Our customers own beam-and-pin building sets and ask for a large character model to add to them.
We want a two-wheeled building-block robot with a sword and a shield, styled after a racing motorcycle and sold as a kit.

1. Volume: 50,000 kits a year for three years.
2. It must combine with the sets already sold. Those have an 8.00 mm hole pitch, 4.9 mm round holes with a 6.2 mm counterbore 0.8 mm deep at each face, and cross axles 4.8 mm over arms 1.8 mm wide.
3. A child builds it and takes it apart by hand, at least 50 times, without tools or adhesive.
4. Armed and in its display pose, it stands within 300 mm wide, 260 mm deep and 280 mm high.
5. The built robot weighs no more than 450 g.
6. It stands unaided on a table. On a hard floor it rolls when pushed, and it can turn on the spot.
7. The engine must visibly work as the robot rolls, with at least 6 mm of travel.
8. Shoulders, elbows and sword can each be set to within 15 degrees of the pose the child wants. The armed robot keeps that pose for a year on a shelf. The head turns.
9. For children of eight and over, to EN 71-1. What stands highest must not hurt a child who falls on it.
10. Cost aim: 9 US dollars ex works, boxed, with tooling written off over the three years.
11. We are a toy maker with a tool room, a moulding shop, decorating and packing. Our suppliers cover sheet metal, turned parts, extrusions, rubber, springs, electronics, plating and print.

**Design reasoning**

**1. What the brief asks in newtons**

I budget 380 g, or 3.7 N. The sword is about 21 g and the right forearm with its hand 13 g. The worst joint is the sword arm's shoulder with arm and blade in line. The sword's centre is then about 0.13 m from the axis: 0.21 N × 0.13 m = 27 mN m. The forearm adds about 4, so the shoulder must hold 31 mN m for a year. The elbow needs about 27 and the sword's grip about 14.

**2. Hand power**

Three AA cells weigh about 69 g and bring 380 g to 449 g before any motor or battery box. Motors would also take a large share of the 9 dollars. The child pushes and poses the robot, and the wheels drive the engine.

**3. Standing on two wheels**

- Wheels in line, as on a motorcycle, give at best half a 21.6 mm tyre of footing: 3.7 N × 10.8 mm = 40 mN m. Taking away the sword, 104 mm off centre, shifts 0.21 N × 104 mm = 22 mN m. A nudge does the rest.
- Wheels side by side on a 96 mm track give 3.7 N × 48 mm = 178 mN m, so I take these.

Fore and aft, the mass centre lies about 7 mm behind the axles. The robot leans back 2.4 degrees onto a trailing bar 82 mm behind them, which bears 3.7 N × 7 / 82 = 0.3 N and hardly drags. Arms swung forward can use up most of that margin, so a second bar about 24 mm ahead of the axles catches a forward fall. It clears the floor by about 1.2 mm.

**4. A trunk that stays straight**

The height is a stack: 47 mm to the axles, 17 rows of 8 mm to the trunk's top holes, and 66 mm for head and horns, 249 mm in all. The trunk has three layers. Four long beams on each side, of 13 or 15 holes, lie against ties in the middle. Long pins of 24 mm nominal length cross all three layers, with at least two through each long beam.

**5. Wheels that turn separately and work an engine**

One common axle would make a tyre skid in every turn. Each wheel therefore has its own cross axle, in two beam holes 8 mm apart. With 0.1 mm of play it cocks 0.1 / 8 = 0.7 degrees. At the tyre's shoulder, 41 mm out, that is 0.5 mm of the 1.3 mm to the nearest beam. The rim grips one end and a crank the other, and only their pinch keeps the axle in.

The crank's throw is 4 mm, so each piston travels 8 mm. The 8.6 mm piston runs in a 9 mm bore, and the cylinder is clear so that it shows. Clear ABS is chosen over polycarbonate because the cylinder's cross holes are pinched for good, and polycarbonate tends to crack under lasting strain.

**6. Joints that hold the sword for a year**

A friction pin turns at an estimated 3 mN m, a tenth of what the shoulder needs, and it relaxes. That is enough for the neck, whose axis is nearly upright, so that the head's weight hardly turns it.

Shoulders, elbows and grip get a click joint: a cross axle with 16 flutes in its head, held between two sprung jaws of a fork. Sixteen flutes give steps of 22.5 degrees, so a pose between two clicks is within 11.3 degrees of one. Twelve would sit right on the 15 degree limit.

Each jaw takes about 18 N/mm and is bent about 0.5 mm at the hardest point of the climb. With 45 degree flanks and a friction of 0.2, the torque is 2 × 18 × 0.5 × 1.5 × 2.5 mm = 68 mN m. The jaws are preset by 0.2 mm. If half of that relaxes, 0.4 mm of bend remains, or 54 mN m against 31.

The jaws taper from 2.2 mm at the root to 1.3 mm, which spreads the strain. Each shoulder sits on five long pins in three rows, because posing the elbow by the hand pries at it. I estimate 0.3 N m of prying against at least 0.44 N m of hold, to be tested.

**7. Arms inside the display space**

A sword held out sideways would make the robot almost 400 mm wide, so it points forward. Its blade is two 13-hole beams laid together. Levelled, it makes the robot about 240 mm deep; 15 holes would leave only about 4 mm of the 260. The shield is four fairings pinned base to base and edge to edge.

**8. Fewer moulds for the bodywork**

I allow 5,000 dollars a mould, which over 150,000 kits is 3 cents a kit. Twenty fairings therefore come from seven sizes in two hands. The 2x5 size serves the back, the chest and the sword guard; the 3x7 serves the shoulders and the shield. The two large chest fairings cross at an angle off the grid, and a link of two pitches closes each into a rigid triangle.

**9. Grip without tools**

Pins have split ends whose lips, 5.75 mm over both legs, catch in the far counterbore. Pads of 5.15 mm press on the 4.9 mm bore. Cross holes pinch two arms of the axle by 0.09 mm, over 3.6 mm in a beam of full thickness. Moulds must hold these faces to 0.02 mm, which keeps the pinch between 0.05 and 0.13 mm. TPU is only about a fifteenth as stiff as ABS, so the teeth pinch by 0.3 mm. That still gives only 0.3 / 0.09 / 15 = 0.2 of the ABS grip, but a tooth weighs 0.6 g and holds at most an axle of the same weight.

**Materials and making**

At this volume everything but the hoses is injection moulded, from 75 moulds.

- **Beams, blocks, fairings, rims, forks: ABS**, for its finish and close size. Beams part in the middle plane with 0.6 degrees of draft. In beams of full thickness, pockets 3 mm deep in both faces leave a 1.8 mm web, which limits sink marks.
- **Pins, axles, gears, chain links, rods: acetal**, which springs and runs dry. The 69 long pins a kit make 3.45 million a year, so their tool needs many cavities; 64 would mean 54,000 shots.
- **Fairings:** 1.3 mm skins, with slides for the pin holes.
- **Angle connector:** its slanted socket needs a slide of its own, set at 22.5 degrees in the parting plane.
- **Tyres: TPE**, hollow with a 2.8 mm wall, so they stretch off their core ring and then over the rim.
- **Horns and teeth: TPU**, because the horns stand highest, two teeth end just below their tips, and all must bend aside.
- **Dishes** are plated and **brake discs** sprayed silver, with pin holes masked to keep their size.
- **Hoses:** bought 7 × 4.6 mm corrugated TPE tube, cut to length and pushed onto 4.8 mm axles. They pass the tyres with 2.5 mm of room.

**Order of assembly**

1. Pin the trunk's three layers together and add the apron under the engine.
2. Click the rods into the pistons, slide on the cylinders and mount them.
3. Add the hips, then the front and rear bars.
4. Add the shoulder layer, the waist fairings and the dishes.
5. Fit the chest gear with its chain, the collar, the hoses and the chest fairings.
6. Build the head aside and push it onto the neck pin.
7. Build each wheel with tyre, disc, axle, two bearing beams and crank. Push it onto the hip's pins; the crank's coned pin finds the rod.
8. Add shoulders, upper arms and forearms, then shield and sword. The white pivot pin belongs in the left elbow.

A wheel comes off again as one unit.

**Check against the brief**

1. Volume: moulding suits it, with many-cavity tools for the pins.
2. Fit with existing sets: met; pitch, holes and axles are the given sizes.
3. No tools or adhesive: every joint is drawn as a push fit or a click. That a child's hands are strong enough isn't shown: the push and pull must be worked out and tried, above all for the long beam that goes onto six pins at once. Fifty rebuilds: to be tested. Only the pinch holds axles lengthwise, and ABS hubs relax under it.
4. Display space: met, 249 mm wide, 229 mm deep and 249 mm high.
5. Mass: met by estimate, 380 g; to be weighed.
6. Standing: met by calculation. Rolling, and turning with the rear bar sliding sideways: to be tested. The front bar will catch on carpet, which I accept for the forward support.
7. Engine travel: met, 8 mm.
8. Pose: met, within 11.3 degrees between clicks and 13.5 at the shoulders' forward stops. The left elbow's stops fall between clicks: with the common pivot pin a pose there could be 19.5 degrees off at the lower end and 15.5 at the upper. That elbow therefore has a pivot pin of its own, from one more mould and in white, with the flutes turned half a step: the ends lie 19.5 - 11.25 = 8.3 and 15.5 - 11.25 = 4.3 degrees from a click. In the display pose the shield hangs 11.25 degrees inward, about 11 mm clear of the tyre. Holding for a year: to be tested; the margin is 54 to 31 mN m, and about 47 at the loose end of the fits. The sword meets the floor when turned more than about 60 degrees down from its display pose, so the robot must then be lifted. The head turns: met, all the way round on its friction pin.
9. EN 71-1: to be tested, above all the teeth's points, which end 2.4 mm wide. Two are the sword's tips, and two on the head point up and end only 7 to 8 mm below the tips of the soft horns. A child who falls bends the horns aside and meets these points, which would stand firm in ABS, so the teeth are moulded in TPU too, with tighter cross holes because it pinches far less than ABS. Whether such stout teeth bend aside, and still grip their axles, must be tested. With the arm raised, the sword stands highest instead, and behind its soft teeth the blade is stiff ABS. Whether the robot topples or the clicks give way before the blade hurts must be worked out before release; if not, the blade needs a soft end.
10. Cost: not costed. Hand power, shared fairings and bought hose serve it; 75 moulds, with the one for the left elbow's pin, take 2.50 dollars a kit at my allowance. The other 6.50 must cover material, moulding, plating, spraying, hose and packing, which are still to be summed.

design.py (build123d, millimetres) builds the pieces and their assembly, and ends with product, the parts list, where each made piece names the folder of its shop programs. Its other words: bodies: what moves as one, the first standing still; joins: how the copies of a body hold; joints: a tree, each at 0 in the pose drawn; loops: pins that close a linkage; rolls: how it runs on the floor; order: each copy with the way it comes from, and how far; show: about six seconds of the product at work; along: threaded on before the wire is fixed; bends: pressed aside as the other moves; yearly: how many are made in a year; spec: the ratings, loads, sizes and flows of such a product; drives: what moves each axis. Part 1 of 2:

FILE: design.py
"""Two-wheeled robot of a beam-and-pin building kit: moulded pieces on an 8 mm grid, held by friction pins and cross axles."""

import math
from collections import defaultdict, namedtuple
from contextlib import contextmanager
from functools import cache

from build123d import *


# The building system's standard faces: 8 mm grid, 4.9 mm pin hole, 4.8 mm cross axle
PITCH = 8
HALF = PITCH / 2
GAP = 0.1  # a piece's faces stay this far inside its cells
THICK = PITCH - 2 * GAP
THIN = HALF - 2 * GAP
WIDE = 7.4
STRIP_WIDE = 7.6  # the double bent beam needs thicker rims to fill
BORE = 4.9
SINK_D, SINK = 6.2, 0.8  # counterbore that takes a pin's collar or lip
CROSS, CROSS_ARM = 4.8, 1.8
# A cross hole pinches two opposite arms of its axle by GRIP, between two flats without draft, and clears their flanks by EASE.
# The cross carries torque, and the pinch holds lengthwise. As in all such kits, the moulds hold the system's faces to FIT either way
GRIP, GRIP_LONG, EASE, FIT = 0.09, 3.6, 0.02, 0.02
GRIP_SOFT = 0.3  # the teeth's cross holes are tighter, because TPU pinches far less than ABS
SLIT, SLIT_LONG, RELIEF, RELIEF_LONG = 1.2, 5, 1, 14  # let the sides of a cross hole spring: the windows of bushes and cross blocks, the slot of the large gear
DRAFT = 0.6
SLOPE = math.tan(math.radians(DRAFT))
LEAD_IN = 0.4
FILLET = 0.6
POCKET_DEEP, POCKET_WALL, POCKET_RIM = 3, 1, 4.05  # core-outs between a beam's holes
TUBE_D, HUB_ROUND = 7.1, 0.45  # sockets and hubs of connectors
BAR = 7.1  # waist of a cross block
BUSH_WAIST, BUSH_FLANGE = 6.8, 1.2
BEND = math.degrees(math.atan2(4, 3))  # bent beams follow the 3-4-5 triangle, so that they meet the grid again
ELL = 22.5  # angle connector

# Pins: the body slides in its hole
PIN_D, PIN_BORE, PIN_FLOOR = 4.8, 3, 1.4
PIN_SLOT, PIN_SLOT_LONG, SHORT_SLOT_LONG = 1.8, 6.4, 5.4
COLLAR_D, COLLAR = 6, 0.8
LIP_D, PAD_D, PAD_LONG, LIP_R = 5.75, 5.15, 1.1, 2.35  # over both legs: the lips that catch, and the pads behind them that press on the bore
WINDOW, WINDOW_LONG, LEAF_D = 2.4, 6, 5  # leaves of a long pin's middle

# Click pivots of the limbs: a cross axle with a fluted head
CLICKS, HEAD_D, HEAD_BORE, HEAD_LEAD, FLUTE_DEEP = 16, 5.6, 2.4, 0.7, 0.5
FORK_WIDE, JAW, JAW_ROOT, JAW_LONG, JAW_TIP, JAW_PRESET, RIDGE_LAND = 7.6, 1.3, 2.2, 9.7, 1.1, 0.2, 0.2
RIDGE_SHIFT = 0.1  # toward the fork's pin: takes up the play of pin and pivot, so that both ridges climb together

# Gears and chain
MODULE, PRESSURE, BACKLASH = 1, 20, 0.2
GEAR_FACE, GEAR_WEB, GEAR_RIM = 3.6, 1.4, 1.3
LINK_PITCH, LINK_HIGH, LINK_PLATE, LINK_BAR, LINK_PLAY, LINK_CRANK = 6.3, 3.4, 0.85, 1.3, 0.15, 1.5
HOOK_BACK, HOOK_CATCH, HOOK_RAMP, HOOK_SLIT = 0.85, 0.3, 30, 0.7  # the open hooks at a link's wide end
SMALL_TEETH, LARGE_TEETH, GEAR_SPOKE = 16, 24, 1.4

# Tooth, horn, dish
TOOTH_ROWS = [(1, 3.4, 7.5), (7, 3.4, 7), (12, 2.8, 5.4), (16.5, 2, 3.2), (19.5, 1.2, 1.3)]  # along, half width, height
TOOTH_HOLLOW = [(4.6, 2.2, 5.6), (8, 2.1, 5.2), (12, 1.6, 3.8), (15.5, 1, 2)]
HORN_LONG, HORN_ROOT, HORN_TIP, HORN_BLADE = 37, 4, 2.6, 1.5
DISH_D, DISH_DEEP, DISH_WALL = 32, 5.5, 1.2
BALL_D, BALL_STALK = 4.2, 3.4

# Fairings: x runs from the base to the tip, y from the thick edge across, z out of the skin
SKIN, CREST, CREST_Y, ROLL_R = 1.3, 4.35, 4.5, 14
BLOCK_LONG, BLOCK_TOP = 23.8, 3.55
NOTCH_LONG, NOTCH_WIDE, NOTCH_BEVEL = 20, 3.8, 1
BOSS_D, RECESS_D = 8.2, 6.4
DIMPLE_D, DIMPLE_DEEP = 3.4, 0.5
CORNER_R = 1.5
LUG_WALL = 1.2
Fairing = namedtuple("Fairing", "outline radius eye socket lugs side_holes dimple", defaults=(None, None, (), (12, 20), True))
FAIRINGS = {
    "2x5": Fairing([(34.5, GAP), (38.4, 4), (33, 10.4), (GAP, 15.9)], 25),
    "3x5": Fairing([(35.5, GAP), (39.9, 4.2), (26.5, 21.5), (GAP, 23.9)], 25, eye=20),
    "3x7": Fairing([(52.5, GAP), (55.9, 4.3), (44.5, 19.2), (GAP, 23.9)], 25, eye=20),
    "3x9": Fairing([(68, GAP), (71.9, 4.2), (65.5, 15), (18, 22.8), (GAP, 23.9)], 25, eye=20, socket=12),
    "3x11": Fairing([(84, GAP), (87.9, 4.2), (81.5, 12.3), (18, 22.8), (GAP, 23.9)], 25, eye=20, socket=12, dimple=False),
    "5x7": Fairing([(52, GAP), (55.9, 4.3), (30, 36.8), (GAP, 39.9)], 70, eye=36, socket=4, lugs=(20, 28)),
    "apron": Fairing([(43, GAP), (47, 4), (40, 13), (38, 19.5), (15, 21), (GAP, 8)], 25, side_holes=(4, 12, 20), dimple=False),
}
EYE_X = 12  # the eye, the socket and the gate's dimple lie in the second row of cells

# Wheels
TYRE_R, TYRE_WIDE, TYRE_WALL = 47.1, 21.6, 2.8
SHOULDER_R, BEAD_WIDE, BEAD_HIGH, HOLLOW_SPAN = 41, 19, 2.3, 48
STRETCH = 0.8  # the beads are moulded this much under the rim's radius
TREADS, TREAD_DEEP = 12, 0.7
GROOVES = [[(-9, 1), (-2, 2.2), (4, 9.2), (2.5, 9.4), (-3, 5), (-9.5, 3)], [(7, 5), (11.5, 9.2), (10, 9.4), (6, 6.4)]]  # a long and a short one: round the tyre, across it
RIM_R, RIM_WIDE, RIM_WALL, RIM_BED = 37, 17, 1.5, 12
RIM_RIB, RIM_RIB_HIGH = 5.6, 1.2  # the ring inside the rim, on which the spokes stand
SPOKE_PAIRS, SPOKE_WIDE, SPOKE_DEEP, SPOKE_SPREAD = 6, 2, 5, 9
DISC_R, DISC_INNER, DISC_THICK, DISC_HIGH, DISC_VENTS, DISC_VENT_D, DISC_SPOKE, DISC_HOLE = 24, 18.5, 1.3, 4.9, 24, 1.6, 1.6, 4

# Engine
THROW, ROD_LONG = 4, 16
CYLINDER_BORE, CYLINDER_WALL, CYLINDER_TOP, CYLINDER_FOOT, FIN = 9, 1.3, 7.6, -6, 1.2
FIN_CORNER, DECK_D, DECK = 1.2, 12, 0.3
PISTON_D, PISTON_CROWN, PISTON_SKIRT, PISTON_WALL = 8.6, 3.6, 3.2, 1.1
CROWN_NOTCH, CROWN_NOTCHES = 1, (15, 70)  # degrees round the crown
STUB_D, STUB_HIGH, ROD_LEG, ROD_FORK, CRANK_PIN_D, ROD_THICK, RUNNING = 2.4, 0.65, 0.9, 8, 3.2, 3, 0.3
CRANK_THICK, CRANK_PIN_LONG = 5.8, 4.5
STUD_D, STUD_HIGH, STUD_BORE, BRACKET_DIP = 4.4, 1.8, 2.4, 0.8

# Hose: 7 mm corrugated tube whose bore takes the 4.8 mm axle
HOSE_D, HOSE_ROOT, HOSE_BORE, HOSE_RIB = 7, 5.8, 4.6, 1.9


def polar(length, angle):
    return Vector(length * math.cos(math.radians(angle)), length * math.sin(math.radians(angle)))


def row(start, angle, count):
    """Centres of holes in a line, a pitch apart."""
    return [Vector(start) + polar(n * PITCH, angle) for n in range(count)]


# ---------------------------------------------------------------- features that the pieces share

X, Y, Z = Vector(1, 0, 0), Vector(0, 1, 0), Vector(0, 0, 1)
Hole = namedtuple("Hole", "at axis kind long", defaults=(THICK,))  # kind: round, cross, or socket (a blind cross hole that opens along its axis)


@cache
def pin_hole(long=THICK):
    """The room of a pin hole along z, narrowest in the middle, with a counterbore at each end."""
    end, neck = long / 2, long / 2 - SINK
    with BuildPart() as room:
        with BuildSketch(Plane.XZ):
            Polygon((0, 0), (BORE / 2, 0), (BORE / 2 + SLOPE * neck, neck), (SINK_D / 2 - SLOPE * SINK, neck), (SINK_D / 2, end), (0, end), align=None)
            mirror(about=Plane.XZ)
        revolve(axis=Axis.Z)
    return room.part


@cache
def cross_bar(long):
    """The axle's cross section, from z = 0 up."""
    with BuildPart() as bar:
        with BuildSketch():
            for turn in (0, 90):
                Rectangle(PITCH, CROSS_ARM, rotation=turn)
            Circle(CROSS / 2, mode=Mode.INTERSECT)
        extrude(amount=long)
    return bar.part


@cache
def cross_core(long, land, grip=GRIP):
    """The room for an axle, from its mouth at z = 0 up. Two ramps lead the axle in between the flats, which pinch it over the length of the land."""
    flare, flat = 2 * SLOPE * long, (CROSS - grip) / 2
    with BuildPart() as room:
        for turn in (0, 90):
            with BuildSketch():
                Rectangle(PITCH, CROSS_ARM + EASE + flare, rotation=turn)
            extrude(amount=long, taper=DRAFT)
        with BuildSketch():
            Circle((BORE + flare) / 2)
        extrude(amount=long, taper=DRAFT, mode=Mode.INTERSECT)
        with BuildSketch(Plane.YZ):
            Polygon((0, 0), (flat + LEAD_IN / 2, 0), (flat, long - land), (flat, long), (0, long), align=None)
            mirror(about=Plane.YZ)
        extrude(amount=HALF, both=True, mode=Mode.INTERSECT)
    return room.part


@cache
def cross_hole(long=THICK, grip=GRIP):
    """The room of a cross hole along z, which grips in the middle."""
    with BuildPart() as room:
        with Locations((0, 0, -long / 2)):
            add(cross_core(long / 2, min(GRIP_LONG / 2, long / 2 - SINK), grip))
        mirror(about=Plane.XY)
    return room.part


@cache
def cross_socket(long=THICK):
    """The room of a blind cross hole that opens toward +z."""
    with BuildPart() as room:
        with Locations(Location((0, 0, long / 2), (180, 0, 0))):
            add(cross_core(long, GRIP_LONG + LEAD_IN + 2 * GAP))
    return room.part


def rooms(holes):
    """What a list of holes takes out of a piece."""
    shapes = {"round": pin_hole, "cross": cross_hole, "socket": cross_socket}
    return [Plane(hole.at, x_dir=X if abs(hole.axis.Z) > 0.5 else Z, z_dir=hole.axis) * shapes[hole.kind](hole.long) for hole in holes]


def slits(hole):
    """Two windows into a cross hole that lies across z, over the arms that it doesn't pinch."""
    with BuildPart() as room:
        with BuildSketch(Plane(hole.at, x_dir=hole.axis)):
            Rectangle(SLIT_LONG, SLIT)
        extrude(amount=HALF, both=True, taper=-DRAFT)
    return room.part


@cache
def hub(d=WIDE, long=THICK):
    """A boss along z, drafted both ways from the parting."""
    with BuildPart() as boss:
        with BuildSketch():
            Circle(d / 2)
        extrude(amount=long / 2, both=True, taper=DRAFT)
    return boss.part


def eased(outline, radius=FILLET):
    """The outline with its inside corners rounded."""
    with BuildSketch() as drawn:
        add(outline)
        around = [polar(0.05, 15 * n + 1) for n in range(24)]
        face = drawn.face()
        fillet([v for v in drawn.vertices() if sum(face.is_inside(v.center() + step) for step in around) > 13], radius)
    return drawn.sketch


def strokes(lines, wide):
    """Lines of points, drawn with a round pen."""
    with BuildSketch() as drawn:
        for line in lines:
            for a, b in zip(map(Vector, line), map(Vector, line[1:])):
                with Locations((a + b) / 2):
                    SlotCenterToCenter((b - a).length, wide, rotation=math.degrees(math.atan2((b - a).Y, (b - a).X)))
    return drawn.sketch


@cache
def pockets(span):
    """The core-outs in both faces of a beam between two holes, about their middle."""
    rim, wall = (POCKET_RIM, POCKET_WALL) if span == PITCH else (POCKET_RIM + 0.5, SKIN)
    with BuildPart() as room:
        with BuildSketch(Plane.XY.offset(THICK / 2)):
            Rectangle(span, WIDE - 2 * wall)
            with Locations((span / 2, 0), (-span / 2, 0)):
                Circle(rim, mode=Mode.SUBTRACT)
            if span == PITCH:
                Rectangle(span, 2.8, mode=Mode.SUBTRACT)
        extrude(amount=-POCKET_DEEP, taper=DRAFT)
        mirror(about=Plane.XY)
    return room.part


# ---------------------------------------------------------------- beams

KEEL_KNEE, STRIP_KNEE, STRIP_NECK = (2 * PITCH, 0), (6 * PITCH, 0), (9 * PITCH, 3 * PITCH)
ARMS = {  # each arm is a list of hole centres
    **{f"beam {n}": [row((0, 0), 0, n)] for n in (2, 3, 5, 7, 13, 15)},
    **{f"thin beam {n}": [row((0, 0), 0, n)] for n in (3, 5)},
    "keyed beam": [row((0, 0), 0, 2)],
    "thin lever": [row((0, 0), 0, 2)],
    "L beam": [row((0, 0), 0, 4), row((0, 0), 90, 2)],
    "T beam": [row((0, -PITCH), 90, 3), row((0, 0), 0, 3)],
    "bent beam": [row((0, 0), 0, 5), row((0, 0), 180 - BEND, 3)],
    "keel beam": [row((0, 0), 0, 3), row(KEEL_KNEE, 90 - BEND, 3)],
    "double bent beam": [row((0, 0), 0, 7), [Vector(STRIP_KNEE) + Vector(n, n) * PITCH for n in range(4)], row(STRIP_NECK, 90, 3)],
    "wrist beam": [[Vector(n, n) * PITCH for n in range(3)], row((2 * PITCH, 2 * PITCH), 90, 3)],
}
CROSS_HOLES = {"thin beam 5": (0, 4), "keyed beam": (0, 1), "thin lever": (0,)}


def beam_holes(shape):
    long = THIN if shape.startswith("thin") else THICK
    centres = list({(round(c.X, 3), round(c.Y, 3)): c for arm in ARMS[shape] for c in arm}.values())
    return [Hole(c, Z, "cross" if n in CROSS_HOLES.get(shape, ()) else "round", long) for n, c in enumerate(centres)]


def beam(shape, wide=WIDE):
    arms, holes = ARMS[shape], beam_holes(shape)
    square = shape in ("L beam", "T beam")  # their corner has no room for core-outs
    with BuildPart() as piece:
        with BuildSketch():
            outline = strokes([(arm[0], arm[-1]) for arm in arms], wide)
            add(eased(outline) if len(arms) > 1 else outline)
        extrude(amount=holes[0].long / 2, both=True, taper=DRAFT)
        cuts = rooms(holes)
        for a, b in [pair for arm in arms for pair in zip(arm, arm[1:]) if holes[0].long == THICK]:
            if not square or min(a.length, b.length) > GAP:
                cuts += (Plane((a + b) / 2, x_dir=b - a) * pockets(round((b - a).length, 2))).solids()
        add(cuts, mode=Mode.SUBTRACT)
    return piece.part


@cache
def make_beam_2():
    return beam("beam 2")


@cache
def make_beam_3():
    return beam("beam 3")


@cache
def make_beam_5():
    return beam("beam 5")


@cache
def make_beam_7():
    return beam("beam 7")


@cache
def make_beam_13():
    return beam("beam 13")


@cache
def make_beam_15():
    return beam("beam 15")


@cache
def make_thin_beam_3():
    return beam("thin beam 3")


@cache
def make_thin_beam_5():
    return beam("thin beam 5")


@cache
def make_keyed_beam():
    return beam("keyed beam")


@cache
def make_thin_lever():
    return beam("thin lever")


@cache
def make_l_beam():
    return beam("L beam")


@cache
def make_t_beam():
    return beam("T beam")


@cache
def make_bent_beam():
    return beam("bent beam")


@cache
def make_keel_beam():
    return beam("keel beam")


@cache
def make_double_bent_beam():
    return beam("double bent beam", STRIP_WIDE)


@cache
def make_wrist_beam():
    return beam("wrist beam")


HOLES = {shape: beam_holes(shape) for shape in ARMS}
CENTRE = Vector(0, 0, 0)
HOLES["ring"] = HOLES["ball ring"] = HOLES["eye axle"] = HOLES["horn"] = [Hole(CENTRE, Z, "round")]


@cache
def make_ring():
    with BuildPart() as piece:
        add(hub())
        add(rooms(HOLES["ring"]), mode=Mode.SUBTRACT)
    return piece.part


@cache
def make_ball_ring():
    with BuildPart() as piece:
        add(hub())
        with Locations((HALF + 1, 0)):
            Cylinder(BALL_STALK / 2, HALF, rotation=(0, 90, 0))
        with Locations((PITCH - 1, 0)):
            Sphere(BALL_D / 2)
        add(rooms(HOLES["ball ring"]), mode=Mode.SUBTRACT)
    return piece.part


# ---------------------------------------------------------------- pins, axles and bushes, all along x

PLUGS = {  # stretches from the collar to the tip: kind, collar, tip
    "pin": [("pin", 0, -PITCH), ("pin", 0, PITCH)],
    "short pin": [("pin", 0, -HALF), ("pin", 0, PITCH)],
    "long pin": [("pin", -HALF, -HALF - PITCH), ("pin", -HALF, HALF + PITCH)],
    "axle pin": [("pin", 0, -PITCH), ("axle", 0, PITCH)],
    "long axle pin": [("pin", 0, -2 * PITCH), ("axle", 0, PITCH)],
    "pivot pin": [("axle", 0, 4 * PITCH)],
    "turned pivot pin": [("axle", 0, 4 * PITCH)],  # the left elbow's, with its flutes half a step round
    "short pivot pin": [("axle", 0, 2 * PITCH)],
    "bush pin": [("pin", -HALF, -HALF - 2 * PITCH)],
    "eye axle": [("axle", HALF, HALF + PITCH)],
    **{f"axle {n}": [("axle", -n * HALF, n * HALF)] for n in (2, 3, 4, 5, 6, 7)},
}
HOLES["bush"] = [Hole(CENTRE, X, "cross")]
HOLES["half bush"] = [Hole(CENTRE, X, "cross", THIN)]
HOLES["bush pin"] = [Hole(CENTRE, X, "socket")]
HOLES["pin joiner"] = [Hole(X * side * HALF, X, "round") for side in (-1, 1)]


@cache
def pads(over):
    """Two swellings about x = 0, which stand proud of a pin toward +y and -y."""
    ramp = PAD_LONG / 2 + 1
    with BuildPart() as swellings:
        for side in (1, -1):
            middle = side * (over / 2 - LIP_R)
            with BuildSketch():
                with Locations((0, middle)):
                    Polygon((-ramp, 0), (ramp, 0), (ramp, LIP_R - 0.4), (PAD_LONG / 2, LIP_R), (-PAD_LONG / 2, LIP_R), (-ramp, LIP_R - 0.4), align=None)
            revolve(axis=Axis((0, middle, 0), X))
    return swellings.part


@cache
def shank(long):
    """Half a friction pin from its collar at x = 0. Each leg's lip is a crescent, which lies inside the bore once the leg has sprung in; ramps of 45 degrees let it in and out."""
    tip, r, catch = long - GAP, PIN_D / 2, (LIP_D - PAD_D) / 2
    edge, low = tip - SINK, LIP_R - catch
    with BuildPart() as piece:
        with BuildSketch():
            Polygon((0, 0), (tip, 0), (tip, r - GAP), (tip - GAP, r), (COLLAR, r), (COLLAR, COLLAR_D / 2), (0, COLLAR_D / 2), align=None)
        revolve(axis=Axis.X)
        for side in (1, -1):
            middle = side * (LIP_D / 2 - LIP_R)
            with BuildSketch():
                with Locations((0, middle)):
                    Polygon((edge - PAD_LONG - 0.5, 0), (tip, 0), (tip, LIP_R - SINK + catch), (edge + catch, LIP_R), (edge, low), (edge - PAD_LONG, low),
                            (edge - PAD_LONG - 0.5, low - 0.25), align=None)
            revolve(axis=Axis((0, middle, 0), X))
        if long > PITCH:
            with Locations((HALF, 0)):
                add(pads(LEAF_D))
                Box(WINDOW_LONG, WINDOW, PITCH, mode=Mode.SUBTRACT)
    return piece.part


def pin_bores(shape):
    """The hollow of each shank of a pin, with the way that it opens."""
    stretches = PLUGS[shape]
    floor = 0 if all(kind == "pin" for kind, _, _ in stretches) else PIN_FLOOR
    for _, collar, tip in [stretch for stretch in stretches if stretch[0] == "pin"]:
        way, end = X * (1 if tip > collar else -1), abs(tip - collar) - GAP
        with BuildPart() as room:
            with BuildSketch(Plane((collar, 0, 0), x_dir=way)):
                Polygon((floor, 0), (end, 0), (end, PIN_BORE / 2 + SLOPE * end), (floor, PIN_BORE / 2), align=None)
            revolve(axis=Axis.X)
        yield room.part, way


@cache
def axle_end(long):
    """A cross axle from x = 0, with a lead-in at its tip."""
    tip, r = long - 2 * GAP, CROSS / 2 + GAP
    with BuildPart() as piece:
        with BuildSketch():
            Polygon((0, 0), (tip, 0), (tip, r - GAP - LEAD_IN), (tip - LEAD_IN - GAP, r), (0, r), align=None)
        revolve(axis=Axis.X)
        add(Plane.YZ * cross_bar(long), mode=Mode.INTERSECT)
    return piece.part


def bush_body(long):
    """A spool along x about the origin."""
    end, step = long / 2, long / 2 - BUSH_FLANGE
    with BuildPart() as piece:
        with BuildSketch():
            Polygon((0, 0), (end, 0), (end, WIDE / 2), (step, WIDE / 2), (step - 0.3, BUSH_WAIST / 2), (0, BUSH_WAIST / 2), align=None)
            mirror(about=Plane.YZ)
        revolve(axis=Axis.X)
    return piece.part


def pin(shape):
    stretches = PLUGS[shape]
    with BuildPart() as piece:
        for kind, collar, tip in stretches:
            with Locations(Plane((collar, 0, 0), x_dir=X * (tip - collar))):
                add(shank(abs(tip - collar)) if kind == "pin" else axle_end(abs(tip - collar)))
        add([bore for bore, _ in pin_bores(shape)], mode=Mode.SUBTRACT)
        for _, collar, tip in [stretch for stretch in stretches if stretch[0] == "pin"]:
            with Locations((tip, 0)):  # the slots let the lips spring in; a short shank's slot runs on through the collar
                Box(2 * (PIN_SLOT_LONG if shape != "short pin" else SHORT_SLOT_LONG), PIN_SLOT, PITCH, mode=Mode.SUBTRACT)
    return piece.part


FLUTE_ROOT = HEAD_D / 2 - FLUTE_DEEP


def pivot(shape):
    """A cross axle behind a collar, which lies in the first eye's counterbore. Its cored head has square V flutes, and a cone that spreads the fork."""
    [(_, _, tip)] = PLUGS[shape]
    with BuildPart() as piece:
        with BuildSketch(Plane.YZ.offset(GAP)):
            Circle(HEAD_D / 2)
        extrude(amount=-THICK)
        chamfer(piece.edges().sort_by(Axis.X)[0], HEAD_LEAD)
        with BuildSketch(Plane.YZ.offset(GAP)):
            with PolarLocations(FLUTE_ROOT, CLICKS, 180 / CLICKS if shape == "turned pivot pin" else 0):
                Polygon((0, 0), (FLUTE_DEEP, -FLUTE_DEEP), (FLUTE_DEEP, FLUTE_DEEP), align=None)
        extrude(amount=THICK, dir=-X, mode=Mode.SUBTRACT)
        with BuildSketch(Plane.YZ.offset(GAP - THICK)):
            Circle(HEAD_BORE / 2)
        extrude(amount=THICK - PIN_FLOOR / 2, taper=DRAFT, mode=Mode.SUBTRACT)
        with BuildSketch(Plane.YZ.offset(GAP)):
            Circle(COLLAR_D / 2)
        extrude(amount=COLLAR - GAP)
        with Locations((COLLAR, 0)):
            add(axle_end(tip - COLLAR))
    return piece.part


HOLES["click fork"] = [Hole(X * 2 * PITCH, Z, "round")]


@cache
def make_click_fork():
    """Two tapered, sprung jaws about a pivot's head at the origin, whose ridges lie in its flutes. They are drawn as moulded, JAW_PRESET closer than they sit."""
    outer, foot = FORK_WIDE / 2, FLUTE_DEEP + GAP / 2
    neck, root = Vector(HEAD_D / 2, outer - JAW), Vector(JAW_LONG, outer - JAW_ROOT)
    taper = (root - neck).normalized()
    point = FLUTE_ROOT - JAW_PRESET
    crest, face, back = point + RIDGE_LAND / 2, point + foot, outer - JAW_PRESET
    with BuildPart() as piece:
        with BuildSketch():
            with BuildLine():
                ridge = [(RIDGE_SHIFT + x, y) for x, y in ((-foot, face), (-RIDGE_LAND / 2, crest), (RIDGE_LAND / 2, crest), (foot, face))]
                Polyline((2 * PITCH, outer), (HEAD_D / 2, outer), (0, back), (-JAW_TIP, back), (-JAW_TIP, face), *ridge, neck, root)
                TangentArc(root, (root.X + root.Y * (1 + taper.Y) / taper.X, 0), tangent=taper)
                TangentArc((2 * PITCH, outer), (2 * PITCH + outer, 0), tangent=X)
                mirror(about=Plane.XZ)
            make_face()
        extrude(amount=THICK / 2, both=True, taper=DRAFT)
        add(rooms(HOLES["click fork"]), mode=Mode.SUBTRACT)
    return piece.part


@cache
def make_pin():
    return pin("pin")


@cache
def make_short_pin():
    return pin("short pin")


@cache
def make_long_pin():
    return pin("long pin")


@cache
def make_axle_pin():
    return pin("axle pin")


@cache
def make_long_axle_pin():
    return pin("long axle pin")


@cache
def make_pivot_pin():
    return pivot("pivot pin")


@cache
def make_turned_pivot_pin():
    return pivot("turned pivot pin")


@cache
def make_short_pivot_pin():
    return pivot("short pivot pin")


@cache
def make_bush_pin():
    with BuildPart() as piece:
        add([pin("bush pin"), bush_body(THICK)])
        with Locations((GAP / 2 - HALF, 0)):
            Cylinder(COLLAR_D / 2, GAP, rotation=(0, 90, 0))
            Cylinder(PIN_BORE / 2, GAP, rotation=(0, 90, 0), mode=Mode.SUBTRACT)
        add([*rooms(HOLES["bush pin"]), slits(*HOLES["bush pin"])], mode=Mode.SUBTRACT)
    return piece.part


def axle(cells):
    with BuildPart() as piece:
        add(axle_end(cells * HALF))
        mirror(about=Plane.YZ)
    return piece.part


@cache
def make_axle_2():
    return axle(2)


@cache
def make_axle_3():
    return axle(3)


@cache
def make_axle_4():
    return axle(4)


@cache
def make_axle_5():
    return axle(5)


@cache
def make_axle_6():
    return axle(6)


@cache
def make_axle_7():
    return axle(7)


@cache
def make_eye_axle():
    with BuildPart() as piece:
        add(hub())
        with Locations((HALF - 1.1, 0)):
            Cylinder(COLLAR_D / 2, 2, rotation=(0, 90, 0))
        with Locations((HALF - 1, 0)):
            add(axle_end(PITCH + 1))
        add(rooms(HOLES["eye axle"]), mode=Mode.SUBTRACT)
    return piece.part


@cache
def make_bush():
    with BuildPart() as piece:
        add(bush_body(THICK))
        add([*rooms(HOLES["bush"]), slits(*HOLES["bush"])], mode=Mode.SUBTRACT)
    return piece.part


@cache
def make_half_bush():
    with BuildPart() as piece:
        add(bush_body(THIN))
        add(rooms(HOLES["half bush"]), mode=Mode.SUBTRACT)
    return piece.part


def joiner_bore(way):
    """One of the pin joiner's two holes."""
    end, neck = PITCH - GAP, PITCH - GAP - SINK
    with BuildPart() as room:
        with BuildSketch(Plane(CENTRE, x_dir=way)):
            Polygon((0, 0), (end, 0), (end, SINK_D / 2), (neck, SINK_D / 2), (neck, BORE / 2 + SLOPE * neck), (0, BORE / 2), align=None)
        revolve(axis=Axis.X)
    return room.part


@cache
def make_pin_joiner():
    with BuildPart() as piece:
        Cylinder(THICK / 2, 2 * (PITCH - GAP), rotation=(0, 90, 0))
        add([joiner_bore(X), joiner_bore(-X)], mode=Mode.SUBTRACT)
        with BuildSketch(Plane.XY.offset(HALF)):  # the lips of both pins spring out into this window
            Rectangle(2 * (SINK + GAP) + 0.1, LIP_D + 0.05)
        window = extrude(amount=-HALF, taper=DRAFT, mode=Mode.SUBTRACT)
        mirror(window, about=Plane.XY, mode=Mode.SUBTRACT)
    return piece.part


# ---------------------------------------------------------------- cross blocks and connectors

CELLS = {  # one letter a cell along x: z or y for a pin hole that way, Z or Y for a cross hole
    "cross block 2": "zY",
    "cross block 3": "Yzz",
    "face block": "yZZZ",
    "hub link": "zyz",
}
for shape, cells in CELLS.items():
    HOLES[shape] = [Hole(X * n * PITCH, Y if c in "yY" else Z, "cross" if c.isupper() else "round") for n, c in enumerate(cells)]
HOLES["elbow block"] = [Hole(X * n * PITCH, Z, "round" if n else "cross") for n in (-1, 0, 1)] + [Hole(Y * -PITCH, X, "cross")]
HOLES["connector"] = [Hole(CENTRE, Z, "round"), Hole(X * PITCH, X, "socket")]
HOLES["keyed connector"] = [Hole(CENTRE, Z, "cross"), Hole(X * PITCH, X, "socket")]
HOLES["angle connector"] = [Hole(CENTRE, Z, "round"), Hole(X * -PITCH, -X, "socket"), Hole(polar(PITCH, ELL), polar(1, ELL), "socket")]
HOLES["socket beam"] = [Hole(CENTRE, Z, "cross"), Hole(X * PITCH, Z, "round"), Hole(X * 2 * PITCH, X, "socket")]


def block(shape, bars=None):
    """A bar with a boss round each hole; sockets are tubes on its ends."""
    holes = HOLES[shape]
    through = [hole for hole in holes if hole.kind != "socket"]
    with BuildPart() as piece:
        for a, b in bars or [(through[0].at, through[-1].at)][: len(through) - 1]:
            with BuildSketch(Plane((a + b) / 2, x_dir=b - a)):
                Rectangle((b - a).length, BAR)
            extrude(amount=BAR / 2, both=True, taper=DRAFT)
        for hole in holes:
            with Locations(Plane(hole.at, x_dir=X if abs(hole.axis.Z) > 0.5 else Z, z_dir=hole.axis)):
                if hole.kind == "socket":
                    with Locations((0, 0, THICK / 2)):
                        Cylinder(TUBE_D / 2 - GAP, PITCH + THICK / 2 - 1, align=(Align.CENTER, Align.CENTER, Align.MAX))
                        Cylinder(WIDE / 2, BUSH_FLANGE, align=(Align.CENTER, Align.CENTER, Align.MAX))
                elif hole.axis == Z:
                    add(hub())
                else:
                    Cylinder(WIDE / 2, THICK)
        add(rooms(holes) + [slits(hole) for hole in holes if hole.kind == "cross" and hole.axis != Z], mode=Mode.SUBTRACT)
    return piece.part


@cache
def make_cross_block_2():
    return block("cross block 2")


@cache
def make_cross_block_3():
    return block("cross block 3")


@cache
def make_face_block():
    return block("face block")


@cache
def make_elbow_block():
    return block("elbow block", [(X * -PITCH, X * PITCH), (CENTRE, Y * -PITCH)])


@cache
def make_connector():
    """Its hub has rounded rims, so that the chin turns past the collar."""
    with BuildPart() as piece:
        add(block("connector"))
        ends = piece.faces().filter_by(Plane.XY).sort_by(Axis.Z)
        fillet([end.outer_wire().edge() for end in (ends[0], ends[-1])], HUB_ROUND)
    return piece.part


@cache
def make_keyed_connector():
    return block("keyed connector")


@cache
def make_angle_connector():
    return block("angle connector")


@cache
def make_socket_beam():
    return block("socket beam")


@cache
def make_hub_link():
    """A cross block with two hollow stubs at its outer hub."""
    with BuildPart() as piece:
        add(block("hub link"))
        for way in (Y, -Y):
            with BuildSketch(Plane(X * 2 * PITCH + way * (HALF + PITCH - GAP), z_dir=-way)):
                Circle(CROSS / 2)
            extrude(amount=PITCH + 1.2)
            with BuildSketch(Plane(X * 2 * PITCH + way * (HALF + PITCH - GAP), z_dir=-way)):
                Circle(CROSS / 2 - 1)
            extrude(amount=THICK, taper=DRAFT, mode=Mode.SUBTRACT)
        add(rooms(HOLES["hub link"][2:]), mode=Mode.SUBTRACT)
    return piece.part


# ---------------------------------------------------------------- gears and chain

HOLES["gear 16"] = HOLES["tooth"] = [Hole(CENTRE, Z, "cross")]
HOLES["gear 24"] = [Hole(CENTRE, Z, "cross")] + [Hole(Vector(x * HALF, y * HALF), Z, "round") for x in (-1, 1) for y in (-1, 1)]


def root_radius(teeth):
    return MODULE * (teeth / 2 - 1.25)


def gear_outline(teeth):
    """Involute teeth, with a gap on +x."""
    pitch_r, step = MODULE * teeth / 2, 360 / teeth
    base_r, tip_r, root_r = pitch_r * math.cos(math.radians(PRESSURE)), pitch_r + MODULE - 0.1, root_radius(teeth)

    def half(r):
        rolled = [math.tan(a) - a for a in (math.radians(PRESSURE), math.acos(min(base_r / r, 1)))]
        return math.degrees((math.pi * MODULE / 2 - BACKLASH) / (2 * pitch_r) + rolled[0] - rolled[1])

    with BuildSketch() as outline:
        with BuildLine():
            for middle in [(n + 0.5) * step for n in range(teeth)]:
                for side in (-1, 1):
                    ThreePointArc(*[polar(r, middle + side * half(r)) for r in (root_r, pitch_r, tip_r)])
                Line(polar(tip_r, middle - half(tip_r)), polar(tip_r, middle + half(tip_r)))
                Line(polar(root_r, middle + half(root_r)), polar(root_r, middle + step - half(root_r)))
        make_face()
    return outline.sketch


def gear(shape, teeth, boss_d, spoked=False):
    inside = root_radius(teeth) - GEAR_RIM
    with BuildPart() as piece:
        extrude(gear_outline(teeth), amount=GEAR_FACE / 2, both=True)
        with BuildSketch(Plane.XY.offset(GEAR_FACE / 2)):
            Circle(inside)
        recess = extrude(amount=(GEAR_WEB - GEAR_FACE) / 2, taper=2 * DRAFT, mode=Mode.SUBTRACT)
        mirror(recess, about=Plane.XY, mode=Mode.SUBTRACT)
        if spoked:
            with BuildSketch():
                Circle(inside - GAP)
                for turn in (0, 90):
                    Rectangle(2 * inside, GEAR_SPOKE, rotation=turn, mode=Mode.SUBTRACT)
            extrude(amount=GEAR_WEB / 2, both=True, taper=-2 * DRAFT, mode=Mode.SUBTRACT)
        with Locations(*[hole.at for hole in HOLES[shape]]):
            add(hub(boss_d))
        add(rooms(HOLES[shape]), mode=Mode.SUBTRACT)
    return piece.part


@cache
def make_gear_16():
    return gear("gear 16", SMALL_TEETH, BUSH_WAIST, spoked=True)


@cache
def make_gear_24():
    with BuildPart() as piece:
        add(gear("gear 24", LARGE_TEETH, BOSS_D + GAP))
        with BuildSketch():
            SlotOverall(RELIEF_LONG, RELIEF)
        extrude(amount=THICK / 2, both=True, taper=-DRAFT, mode=Mode.SUBTRACT)
    return piece.part


LINK_INNER = GEAR_FACE / 2 + LINK_PLAY
LINK_OUTER = LINK_INNER + LINK_PLATE + LINK_PLAY


def hook_gap():
    """What is open in a hook, about its eye: the throat with a barb and its ramp, and the slit under the hook's sprung back."""
    eye, barb, edge, top = LINK_BAR / 2 + GAP, LINK_BAR / 2 - HOOK_CATCH, -LINK_HIGH / 2, LINK_HIGH / 2 - HOOK_BACK - GAP
    lip = -math.sqrt(eye**2 - barb**2) - GAP
    ramp = (lip - edge) * math.tan(math.radians(HOOK_RAMP))
    with BuildSketch() as gap:
        Circle(eye)
        Polygon((-eye, 0), (-eye, lip), (-eye - ramp / 2, edge), (barb + ramp, edge), (barb, lip), (barb, 0), align=None)
        with Locations(((LINK_CRANK - LINK_PITCH + HOOK_SLIT) / 4, top - HOOK_SLIT / 2)):
            SlotCenterToCenter((LINK_PITCH - LINK_CRANK - HOOK_SLIT) / 2, HOOK_SLIT)
    return gap.sketch


@cache
def make_chain_link():
    """A cranked link along x, z outward from its gear: its two open hooks click down over the bar of the next link."""
    with BuildPart() as piece:
        for y, eye, to in ((LINK_INNER, 0, (LINK_PITCH + LINK_CRANK) / 2), (LINK_OUTER, LINK_PITCH, (LINK_PITCH - LINK_CRANK) / 2)):
            with BuildSketch(Plane.XZ.offset(y)):
                with Locations((eye, 0)):
                    Circle(LINK_HIGH / 2)
                with Locations(((eye + to) / 2, 0)):
                    Rectangle(abs(to - eye), LINK_HIGH)
                if eye:
                    with Locations((eye, 0)):
                        add(hook_gap(), mode=Mode.SUBTRACT)
            extrude(amount=LINK_PLATE)
        with Locations((LINK_PITCH / 2, LINK_PLAY / 2 - LINK_OUTER)):
            Box(LINK_CRANK, LINK_PLAY, LINK_HIGH)
        mirror(about=Plane.XZ)
        Cylinder(LINK_BAR / 2, 2 * (LINK_OUTER + LINK_PLATE), rotation=(90, 0, 0))
        with Locations((LINK_PITCH / 2, 0)):
            Cylinder(LINK_BAR / 2, 2 * LINK_INNER, rotation=(90, 0, 0))
    return piece.part


# ---------------------------------------------------------------- tooth, horn, dish


def vault(rows, floor):
    """A smooth point along x on a flat underside."""
    with BuildPart() as point:
        for x, half, high in rows:
            with BuildSketch(Plane.YZ.offset(x)):
                with BuildLine():
                    Bezier((-half, floor), (-0.92 * half, floor + high * 4 / 3), (0.92 * half, floor + high * 4 / 3), (half, floor))
                    Line((half, floor), (-half, floor))
                make_face()
        loft()
    return point.part


@cache
def make_tooth():
    with BuildPart() as piece:
        with BuildSketch(Plane.XY.offset(-THICK / 2)):
            Circle(WIDE / 2)
        extrude(amount=THICK, taper=DRAFT)
        add(vault(TOOTH_ROWS, -THICK / 2))
        add([vault(TOOTH_HOLLOW, -HALF), cross_hole(grip=GRIP_SOFT)], mode=Mode.SUBTRACT)
    return piece.part


@cache
def make_horn():
    with BuildPart() as piece:
        with BuildSketch(Plane.XY.offset(THICK / 2)):
            Circle(WIDE / 2)
        extrude(amount=-THICK, taper=DRAFT)
        with BuildSketch(Plane.XY.offset(THICK / 2)):
            with BuildLine():
                Polyline((HORN_LONG, HORN_TIP / 2), (0, HORN_ROOT / 2), (0, -HORN_ROOT / 2), (HORN_LONG, -HORN_TIP / 2))
                ThreePointArc((HORN_LONG, -HORN_TIP / 2), (HORN_LONG + HORN_TIP / 2 - GAP, 0), (HORN_LONG, HORN_TIP / 2))
            make_face()
        extrude(amount=HORN_BLADE, dir=-Z)
        add(rooms(HOLES["horn"]), mode=Mode.SUBTRACT)
    return piece.part


HOLES["dish"] = [Hole(CENTRE, Z, "round")]
DISH_TOP = THICK / 2 - 0.3
DISH_R = (DISH_D**2 / 4 + DISH_DEEP**2) / (2 * DISH_DEEP)


def under_dish(depth):
    """All that lies that far under the dish's crown."""
    with BuildPart() as ball:
        with Locations((0, 0, DISH_TOP - DISH_R)):
            Sphere(DISH_R - depth)
    return ball.part


@cache
def make_dish():
    with BuildPart() as piece:
        add(under_dish(0))
        add(under_dish(DISH_WALL), mode=Mode.SUBTRACT)
        Cylinder(DISH_D / 2, 2 * PITCH, mode=Mode.INTERSECT)
        with BuildSketch(Plane.XY.offset(DISH_TOP - DISH_WALL / 2)):
            Circle(BOSS_D / 2)
        extrude(amount=THICK / 2 - DISH_TOP + DISH_WALL / 2, taper=5 * DRAFT)
        with BuildSketch(Plane.XY.offset(DISH_TOP - DISH_WALL / 2)):
            Circle(BOSS_D / 2)
        extrude(amount=DISH_WALL / 2 - DISH_TOP - THICK / 2, taper=DRAFT)
        add(rooms(HOLES["dish"]), mode=Mode.SUBTRACT)
    return piece.part


# ---------------------------------------------------------------- fairings


def fairing_holes(size, hand=1):
    """Holes of the A hand; the B hand (-1) is its mirror image in the plane z = 0."""
    f, low = FAIRINGS[size], -PITCH * hand
    holes = [Hole(Vector(x, HALF), Y, "round") for x in f.side_holes]
    holes += [Hole(Vector(HALF, HALF), X, "round")] * (HALF not in f.side_holes)
    holes += [Hole(Vector(HALF, y, low), X, "round") for y in f.lugs]
    holes += [Hole(Vector(EYE_X, f.eye, low), Z, "round")] if f.eye else []
    return holes + ([Hole(Vector(EYE_X, f.socket, low), Z * -hand, "socket")] if f.socket else [])


def under_skin(size, depth):
    """All that lies that far under a fairing's skin: a tight roll at the thick edge, and one long arc across."""
    f, far = FAIRINGS[size], 120
    edge = max(y for _, y in f.outline) + 1.5

    def arc(radius, y):
        return y, CREST - radius + math.sqrt((radius - depth) ** 2 - (y - CREST_Y) ** 2)

    with BuildPart() as room:
        with BuildSketch(Plane.YZ):
            with BuildLine():
                ThreePointArc(arc(ROLL_R, -1), arc(ROLL_R, 2), arc(ROLL_R, CREST_Y))
                ThreePointArc(arc(f.radius, CREST_Y), arc(f.radius, edge / 2), arc(f.radius, edge))
                Polyline(arc(f.radius, edge), (far, arc(f.radius, edge)[1]), (far, -far), (-far, -far), (-far, arc(ROLL_R, -1)[1]), arc(ROLL_R, -1))
            make_face()
        extrude(amount=far, both=True)
    return room.part


def lug_tunnel(size):
    """The core-out between the lugs and the skin."""
    with BuildPart() as room:
        with Locations((HALF, sum(FAIRINGS[size].lugs) / 2, -HALF - 0.4)):
            Box(PITCH, PITCH + THICK - 2 * LUG_WALL, 2 * PITCH, align=(Align.CENTER, Align.CENTER, Align.MIN))
        add(under_skin(size, SKIN), mode=Mode.INTERSECT)
    return room.part


@cache
def fairing(size):
    """A curved skin on a block of pin holes."""
    f, holes, foot = FAIRINGS[size], fairing_holes(size), -PITCH - THICK / 2
    inner = PITCH - GAP - SINK  # the lips of the pins close behind this face
    end_hole = HALF not in f.side_holes
    with BuildPart() as piece:
        with BuildSketch(Plane.XY.offset(-PITCH)) as outline:
            Polygon((GAP, GAP), *f.outline, align=None)
            fillet([v for v in outline.vertices() if v.X > PITCH], CORNER_R)
        extrude(amount=2 * PITCH)
        add(under_skin(size, SKIN), mode=Mode.SUBTRACT)
        for y in [y for y in (f.eye, f.socket) if y and y > HALF]:
            with BuildSketch(Plane.XY.offset(PITCH)):
                with Locations((EYE_X, y)):
                    Circle(BOSS_D / 2 + GAP if y == f.eye else BOSS_D / 2 - 0.2)
            extrude(amount=foot - PITCH, taper=DRAFT)
        if f.socket and f.socket > HALF:
            with BuildSketch(Plane.XY.offset(PITCH)):  # a web ties the two bosses together
                with Locations((EYE_X, f.eye - HALF)):
                    Rectangle(HALF, HALF - 0.4)
            extrude(amount=foot - PITCH, taper=DRAFT)
        if f.lugs:
            with BuildSketch(Plane.XY.offset(PITCH)):
                with Locations(((GAP + inner) / 2 + GAP / 2, sum(f.lugs) / 2)):
                    Rectangle(inner - 2 * GAP, PITCH + THICK + 0.4)
            extrude(amount=foot - PITCH + GAP, taper=DRAFT)
            add(lug_tunnel(size), mode=Mode.SUBTRACT)
        add(under_skin(size, 0), mode=Mode.INTERSECT)
        with Locations((0, 0, BLOCK_TOP - 1)):
            Box(2 * (NOTCH_LONG - NOTCH_BEVEL), 2 * (NOTCH_WIDE - NOTCH_BEVEL), PITCH, align=(Align.CENTER, Align.CENTER, Align.MIN), mode=Mode.SUBTRACT)
        wide_to = 2 * PITCH if f.socket == HALF else PITCH + 0.8  # the block is a full cell wide round its end hole, and over a socket
        wide_end = [(wide_to + 0.8, inner), (wide_to, PITCH - GAP), (GAP / 2, PITCH - GAP)] if end_hole else [(GAP / 2, inner)]
        with BuildSketch(mode=Mode.PRIVATE) as plan:
            Polygon((GAP / 2, GAP / 2), (BLOCK_LONG, GAP / 2), (BLOCK_LONG, inner), *wide_end, align=None)
        extrude(Plane.XY.offset(BLOCK_TOP) * (eased(plan.sketch) if end_hole else plan.sketch), amount=-BLOCK_TOP - WIDE / 2, taper=DRAFT)
        for z, bevel in ((BLOCK_TOP, NOTCH_BEVEL), (CREST, 0)):
            with BuildSketch(Plane.XY.offset(z)):
                Rectangle(2 * (NOTCH_LONG - bevel), 2 * (NOTCH_WIDE - bevel))
        loft(mode=Mode.SUBTRACT)
        if f.socket == HALF:
            with BuildSketch(Plane.XY.offset(0.2 - WIDE / 2)):
                with Locations((EYE_X, HALF)):
                    Circle(WIDE / 2)
            extrude(amount=foot + WIDE / 2 - 0.2, taper=DRAFT)
        cuts = rooms([hole for hole in holes if hole.kind == "round" and hole.axis == Z])
        for hole in holes:
            if hole.axis in (X, Y):
                cuts.append(open_pin_hole(size, hole))
            elif hole.kind == "socket":
                cuts += rooms([hole])
        add(cuts, mode=Mode.SUBTRACT)
        if f.socket and f.socket > HALF:
            with BuildSketch(Plane.XY.offset(foot + THICK)):  # the socket's boss is cored on up to the skin
                with Locations((EYE_X, f.socket)):
                    Circle(CROSS_ARM * 2 / 3)
            extrude(amount=HALF + 1, taper=DRAFT, mode=Mode.SUBTRACT)
        if end_hole:
            with BuildSketch(Plane.XY.offset(-HALF)):  # window for the lip of the pin in the base
                with Locations((inner + 0.5, HALF)):
                    Rectangle(1.15, LIP_D + 0.15)
            extrude(amount=HALF + LIP_D / 2, taper=DRAFT, mode=Mode.SUBTRACT)
        if f.eye:
            with BuildSketch(Plane.XY.offset(PITCH)):
                with Locations((EYE_X, f.eye)):
                    Circle(RECESS_D / 2 + GAP)
            extrude(amount=-PITCH - HALF - GAP, taper=DRAFT, mode=Mode.SUBTRACT)
        if f.dimple:
            dent = (DIMPLE_D**2 / 4 + DIMPLE_DEEP**2) / (2 * DIMPLE_DEEP)
            with Locations((EYE_X, NOTCH_WIDE + DIMPLE_D / 2 + 0.3, CREST - DIMPLE_DEEP + dent)):
                Sphere(dent, mode=Mode.SUBTRACT)
    return piece.part


def open_pin_hole(size, hole):
    """A fairing's pin hole, which one core pin forms: it has a counterbore at its mouth only. Over a socket it runs on as a plain bearing."""
    bearing = (hole.at.X, hole.at.Y) == (EYE_X, FAIRINGS[size].socket)
    mouth, neck, end = -HALF, SINK - THICK / 2, HALF if bearing else THICK / 2 - SINK + GAP
    with BuildPart() as room:
        with BuildSketch(Plane.XZ):
            Polygon((0, mouth), (SINK_D / 2, mouth), (SINK_D / 2 - SLOPE, neck), (BORE / 2 + SLOPE * (end - neck), neck), (BORE / 2, end), (0, end), align=None)
        revolve(axis=Axis.Z)
    return Plane(hole.at, x_dir=Z, z_dir=hole.axis) * room.part


def other_hand(size):
    with BuildPart() as piece:
        add(mirror(fairing(size), about=Plane.XY, mode=Mode.PRIVATE))
    return piece.part


for size in FAIRINGS:
    HOLES[f"fairing {size} A"], HOLES[f"fairing {size} B"] = fairing_holes(size), fairing_holes(size, -1)


def make_fairing_2x5_a():
    return fairing("2x5")


@cache
def make_fairing_2x5_b():
    return other_hand("2x5")


def make_fairing_3x5_a():
    return fairing("3x5")


@cache
def make_fairing_3x5_b():
    return other_hand("3x5")


def make_fairing_3x7_a():
    return fairing("3x7")


@cache
def make_fairing_3x7_b():
    return other_hand("3x7")


def make_fairing_3x9_a():
    return fairing("3x9")


@cache
def make_fairing_3x9_b():
    return other_hand("3x9")


def make_fairing_3x11_a():
    return fairing("3x11")


@cache
def make_fairing_3x11_b():
    return other_hand("3x11")


def make_fairing_5x7_a():
    return fairing("5x7")


@cache
def make_fairing_5x7_b():
    return other_hand("5x7")


def make_fairing_apron_a():
    return fairing("apron")


@cache
def make_fairing_apron_b():
    return other_hand("apron")


# ---------------------------------------------------------------- wheels

HOLES["rim"] = [Hole(CENTRE, Z, "cross")] + [Hole(polar(PITCH, n * 360 / SPOKE_PAIRS), Z, "round") for n in range(SPOKE_PAIRS)]
HOLES["brake disc"] = [Hole(X * side * PITCH, Z, "round", THIN) for side in (-1, 1)]


CROWN_R = ((TYRE_WIDE / 2) ** 2 + (TYRE_R - SHOULDER_R) ** 2) / (2 * (TYRE_R - SHOULDER_R))
CROWN_SPAN = math.degrees(math.asin(TYRE_WIDE / 2 / CROWN_R))


def tyre_body(depth=0.0):
    """The tyre's outside, what lies that far inside its tread, or at the wall's depth its hollow."""
    hollow = depth == TYRE_WALL
    shoulder = Vector(TYRE_R - CROWN_R, 0) + polar(CROWN_R - depth, HOLLOW_SPAN if hollow else CROWN_SPAN)
    if hollow:
        flank = [(RIM_R + BEAD_HIGH, shoulder.Y), (RIM_R + BEAD_HIGH, RIM_BED / 2), (RIM_R - 2 * STRETCH, RIM_BED / 2)]
    else:
        flank = [(RIM_R + 1.5, shoulder.Y - 0.3), (RIM_R - STRETCH, BEAD_WIDE / 2)]
    with BuildPart() as ring:
        with BuildSketch(Plane.XZ):
            with BuildLine():
                ThreePointArc((shoulder.X, -shoulder.Y), (TYRE_R - depth, 0), shoulder)
                Polyline(shoulder, *flank, *[(r, -z) for r, z in flank[::-1]], (shoulder.X, -shoulder.Y))
            make_face()
        revolve(axis=Axis.Z)
    return ring.part


@cache
def make_tyre():
    with BuildPart() as grooves:
        with BuildSketch(Plane.YZ.offset(RIM_R + 1)):
            for groove in GROOVES:
                Polygon(*groove, align=None)
        extrude(amount=TYRE_R - RIM_R)
        add(tyre_body(TREAD_DEEP).rotate(Axis.Z, 180), mode=Mode.SUBTRACT)
    sides = (grooves.solids(), [groove.mirror(Plane.XY) for groove in grooves.solids()])  # staggered by half a step
    with BuildPart() as piece:
        add(tyre_body())
        add(tyre_body(TYRE_WALL), mode=Mode.SUBTRACT)
        add([groove.rotate(Axis.Z, (n + 0.5) * 180 / TREADS) for n in range(2 * TREADS) for groove in sides[n % 2]], mode=Mode.SUBTRACT)
    return piece.part


@cache
def make_rim():
    hub_r, inner = PITCH + WIDE / 2 + 0.4, RIM_R - RIM_WALL
    bed_r = RIM_R + BEAD_HIGH - 0.6  # the raised bed keeps the tyre's beads apart
    with BuildPart() as piece:
        with BuildSketch(Plane.XZ):
            Polygon((inner - RIM_RIB_HIGH, 0), (bed_r, 0), (bed_r - GAP, RIM_BED / 2 - GAP), (RIM_R + 0.03, RIM_BED / 2 - GAP), (RIM_R, RIM_WIDE / 2), (inner + 2 * GAP, RIM_WIDE / 2),
                    (inner, RIM_RIB / 2), (inner - RIM_RIB_HIGH + GAP, RIM_RIB / 2), align=None)
            mirror(about=Plane.XZ)
        revolve(axis=Axis.Z)
        add(hub(2 * hub_r))
        for middle in [(n + 0.5) * 360 / SPOKE_PAIRS for n in range(SPOKE_PAIRS)]:
            with BuildSketch():
                add(strokes([(polar(hub_r - 1.5, middle + side * 1.3 * SPOKE_SPREAD), polar(inner + 1, middle + side * SPOKE_SPREAD)) for side in (-1, 1)], SPOKE_WIDE))
            extrude(amount=SPOKE_DEEP / 2, both=True, taper=3 * DRAFT)
        add(rooms(HOLES["rim"]), mode=Mode.SUBTRACT)
    return piece.part


DISC_TOP = DISC_HIGH - THIN / 2

@cache
def make_brake_disc():
    """A drilled ring on a star of spokes; two bosses behind take the pins."""
    step = 360 / SPOKE_PAIRS
    with BuildPart() as piece:
        with BuildSketch(Plane.XY.offset(DISC_TOP)):
            Circle(DISC_R)
            Circle(DISC_INNER, mode=Mode.SUBTRACT)
            add(strokes([[polar(PITCH + 1, n * step), polar(DISC_INNER + 1, (n + 0.5) * step), polar(PITCH + 1, (n + 1) * step)] for n in range(SPOKE_PAIRS)], DISC_SPOKE))
            add(strokes([(CENTRE, polar(PITCH, n * step)) for n in range(SPOKE_PAIRS)], DISC_SPOKE))
            with PolarLocations(PITCH, SPOKE_PAIRS):
                Circle(WIDE / 2 - 0.3)
            Circle(WIDE / 2)
            with PolarLocations((DISC_R + DISC_INNER) / 2 + 0.3, DISC_VENTS, 180 / DISC_VENTS):
                Circle(DISC_VENT_D / 2, mode=Mode.SUBTRACT)
            with Locations(*[polar(PITCH, n * step) for n in range(SPOKE_PAIRS) if n % 3]):
                Circle(DISC_HOLE / 2, mode=Mode.SUBTRACT)
            Circle(BORE / 2, mode=Mode.SUBTRACT)
        extrude(amount=-DISC_THICK)
        with BuildSketch(Plane.XY.offset(DISC_TOP)):
            with Locations(*[hole.at for hole in HOLES["brake disc"]]):
                Circle(BOSS_D / 2 + 2 * GAP)
        extrude(amount=-DISC_HIGH, taper=DRAFT)
        add(rooms(HOLES["brake disc"]), mode=Mode.SUBTRACT)
        with BuildSketch(Plane.XY.offset(DISC_TOP)):
            with Locations(*[hole.at for hole in HOLES["brake disc"]]):
                Circle(SINK_D / 2 + 0.05)
        extrude(amount=THIN - DISC_HIGH, taper=DRAFT, mode=Mode.SUBTRACT)
    return piece.part


# ---------------------------------------------------------------- engine

# The bracket lies about the crank's axis, x rearward and y up
BANK = 90 + BEND  # the cylinders point forward and up
HEAD_PIN, TOE_PIN = (polar(2 * PITCH, BANK) + polar(PITCH, BANK + turn) for turn in (-90, 90))
KEEL_PIN = TOE_PIN - Y * PITCH
BRACKET_RING = [CENTRE, TOE_PIN, HEAD_PIN, Vector(PITCH, 2 * PITCH), Vector(PITCH, 0)]
HOLES["engine bracket"] = [Hole(at, Z, "round") for at in (*BRACKET_RING, KEEL_PIN, Vector(0, 2 * PITCH), Vector(PITCH, PITCH))]
HOLES["cylinder"] = [Hole(Y * side * PITCH, Z, "cross", 2 * PITCH - 2 * GAP) for side in (-1, 1)]
HOLES["crank"] = [Hole(CENTRE, Z, "cross", CRANK_THICK)]


STUDS = [Vector(x, 2 * PITCH + WIDE / 2 + STUD_HIGH) for x in (-6, 2)]


@cache
def make_engine_bracket():
    """Its face dips between the two bosses that carry the cylinder, and two hollow studs stand on top."""
    with BuildPart() as piece:
        with BuildSketch(mode=Mode.PRIVATE) as outline:
            add(strokes([[HEAD_PIN, *BRACKET_RING[3:], CENTRE, TOE_PIN, KEEL_PIN]], WIDE))
            add(strokes([(TOE_PIN, HEAD_PIN)], WIDE - 2 * BRACKET_DIP))
            Polygon(*BRACKET_RING[::-1], align=None)
        extrude(eased(outline.sketch), amount=THICK / 2, both=True, taper=DRAFT)
        for top in STUDS:
            with BuildSketch(Plane(top, z_dir=-Y)):
                Circle(STUD_D / 2)
            extrude(amount=STUD_HIGH + LEAD_IN * 3)
            with BuildSketch(Plane(top, z_dir=-Y)):
                Circle(STUD_BORE / 2)
            extrude(amount=STUD_HIGH, taper=DRAFT, mode=Mode.SUBTRACT)
        with BuildSketch(Plane.XY.offset(THICK / 2)) as core_out:
            add(strokes([(TOE_PIN, HEAD_PIN)], WIDE - 2 * (SKIN + BRACKET_DIP)))
            add(strokes([(TOE_PIN, CENTRE)], WIDE - 2 * SKIN))
            Polygon(CENTRE, Vector(HALF, HALF), Vector(HALF, 3 * HALF), HEAD_PIN, TOE_PIN, align=None)
            with Locations(*[hole.at for hole in HOLES["engine bracket"]]):
                Circle(POCKET_RIM + GAP, mode=Mode.SUBTRACT)
        recess = extrude(core_out.sketch.faces().sort_by(SortBy.AREA)[-1], amount=-POCKET_DEEP, taper=DRAFT, mode=Mode.SUBTRACT)
        mirror(recess, about=Plane.XY, mode=Mode.SUBTRACT)
        add(rooms(HOLES["engine bracket"]), mode=Mode.SUBTRACT)
    return piece.part


@cache
def make_cylinder():
    """A finned barrel along x between two tubes for the axles, with a raised ring round its bore."""
    side, middle, top = 2 * PITCH - 2 * GAP, (CYLINDER_TOP + CYLINDER_FOOT) / 2, CYLINDER_TOP + DECK
    with BuildPart() as piece:
        with BuildSketch():
            with Locations(*[(CYLINDER_TOP - FIN / 2 - n * (FIN + 1), 0) for n in range(2)]):
                Rectangle(FIN, side)
        extrude(amount=side / 2, both=True, taper=DRAFT)
        fillet([edge for edge in piece.edges().filter_by(Axis.X) if abs(edge.center().Z) > HALF], FIN_CORNER)
        with BuildSketch():
            Rectangle(FIN, 2 * PITCH)
        extrude(amount=side / 2, both=True, taper=DRAFT)
        with Locations((middle, 0)):
            Cylinder(CYLINDER_BORE / 2 + CYLINDER_WALL, CYLINDER_TOP - CYLINDER_FOOT, rotation=(0, 90, 0))
        with Locations((CYLINDER_TOP, 0)):
            Cylinder(DECK_D / 2, 2 * DECK, rotation=(0, 90, 0))
        with Locations(*[hole.at for hole in HOLES["cylinder"]]):
            add(hub(WIDE, side))
        with BuildSketch():
            waist, flare = CYLINDER_BORE / 2, CYLINDER_BORE / 2 + SLOPE * (top - middle)
            Polygon((CYLINDER_FOOT, 0), (top, 0), (top, flare), (middle, waist), (CYLINDER_FOOT, flare), align=None)
        revolve(axis=Axis.X, mode=Mode.SUBTRACT)
        add(rooms(HOLES["cylinder"]), mode=Mode.SUBTRACT)
    return piece.part


def piston_hollow():
    """The slot for the rod; two ramps at its mouth press the rod's stubs together."""
    slot = ROD_THICK + RUNNING + GAP
    with BuildPart() as room:
        with BuildSketch(Plane.YZ.offset(-PISTON_SKIRT)):
            RectangleRounded(PISTON_D - 2 * PISTON_WALL - 0.4, slot, 0.5)
        extrude(amount=PISTON_SKIRT + PISTON_CROWN - PISTON_WALL, taper=DRAFT)
        for x, high in ((0, ROD_THICK + 2 * STUB_HIGH + RUNNING), (2 * STUB_HIGH, ROD_THICK)):
            with BuildSketch(Plane.YZ.offset(x - PISTON_SKIRT)):
                Rectangle(STUB_D + RUNNING, high)
        loft()
    return room.part


@cache
def make_piston():
    """Along x, with the holes for the rod's stubs along z, and two notches in the edge of its crown."""
    r = PISTON_D / 2
    with BuildPart() as piece:
        with BuildSketch():
            Polygon((-PISTON_SKIRT, 0), (PISTON_CROWN, 0), (PISTON_CROWN, 1.5), (PISTON_CROWN - 0.2, 1.8), (PISTON_CROWN - 0.2, r - 0.3), (PISTON_CROWN - 0.5, r), (-PISTON_SKIRT, r), align=None)
        revolve(axis=Axis.X)
        add(piston_hollow(), mode=Mode.SUBTRACT)
        Cylinder((STUB_D + RUNNING) / 2, 2 * PISTON_D, mode=Mode.SUBTRACT)
        with BuildSketch(Plane.YZ.offset(PISTON_CROWN)):
            for angle in CROWN_NOTCHES:
                with Locations(polar(r, angle)):
                    Rectangle(2 * CROWN_NOTCH, CROWN_NOTCH, rotation=angle)
        extrude(amount=-CROWN_NOTCH, mode=Mode.SUBTRACT)
    return piece.part


def rod_fork(reach=HALF):
    """The gap between the two legs of the rod's small end, as far as reach toward +y."""
    with BuildPart() as room:
        with BuildSketch(Plane.XZ.offset(HALF)):
            with Locations((ROD_LONG, 0)):
                SlotOverall(2 * ROD_FORK, ROD_THICK - 2 * ROD_LEG)
        extrude(amount=-HALF - reach)
    return room.part
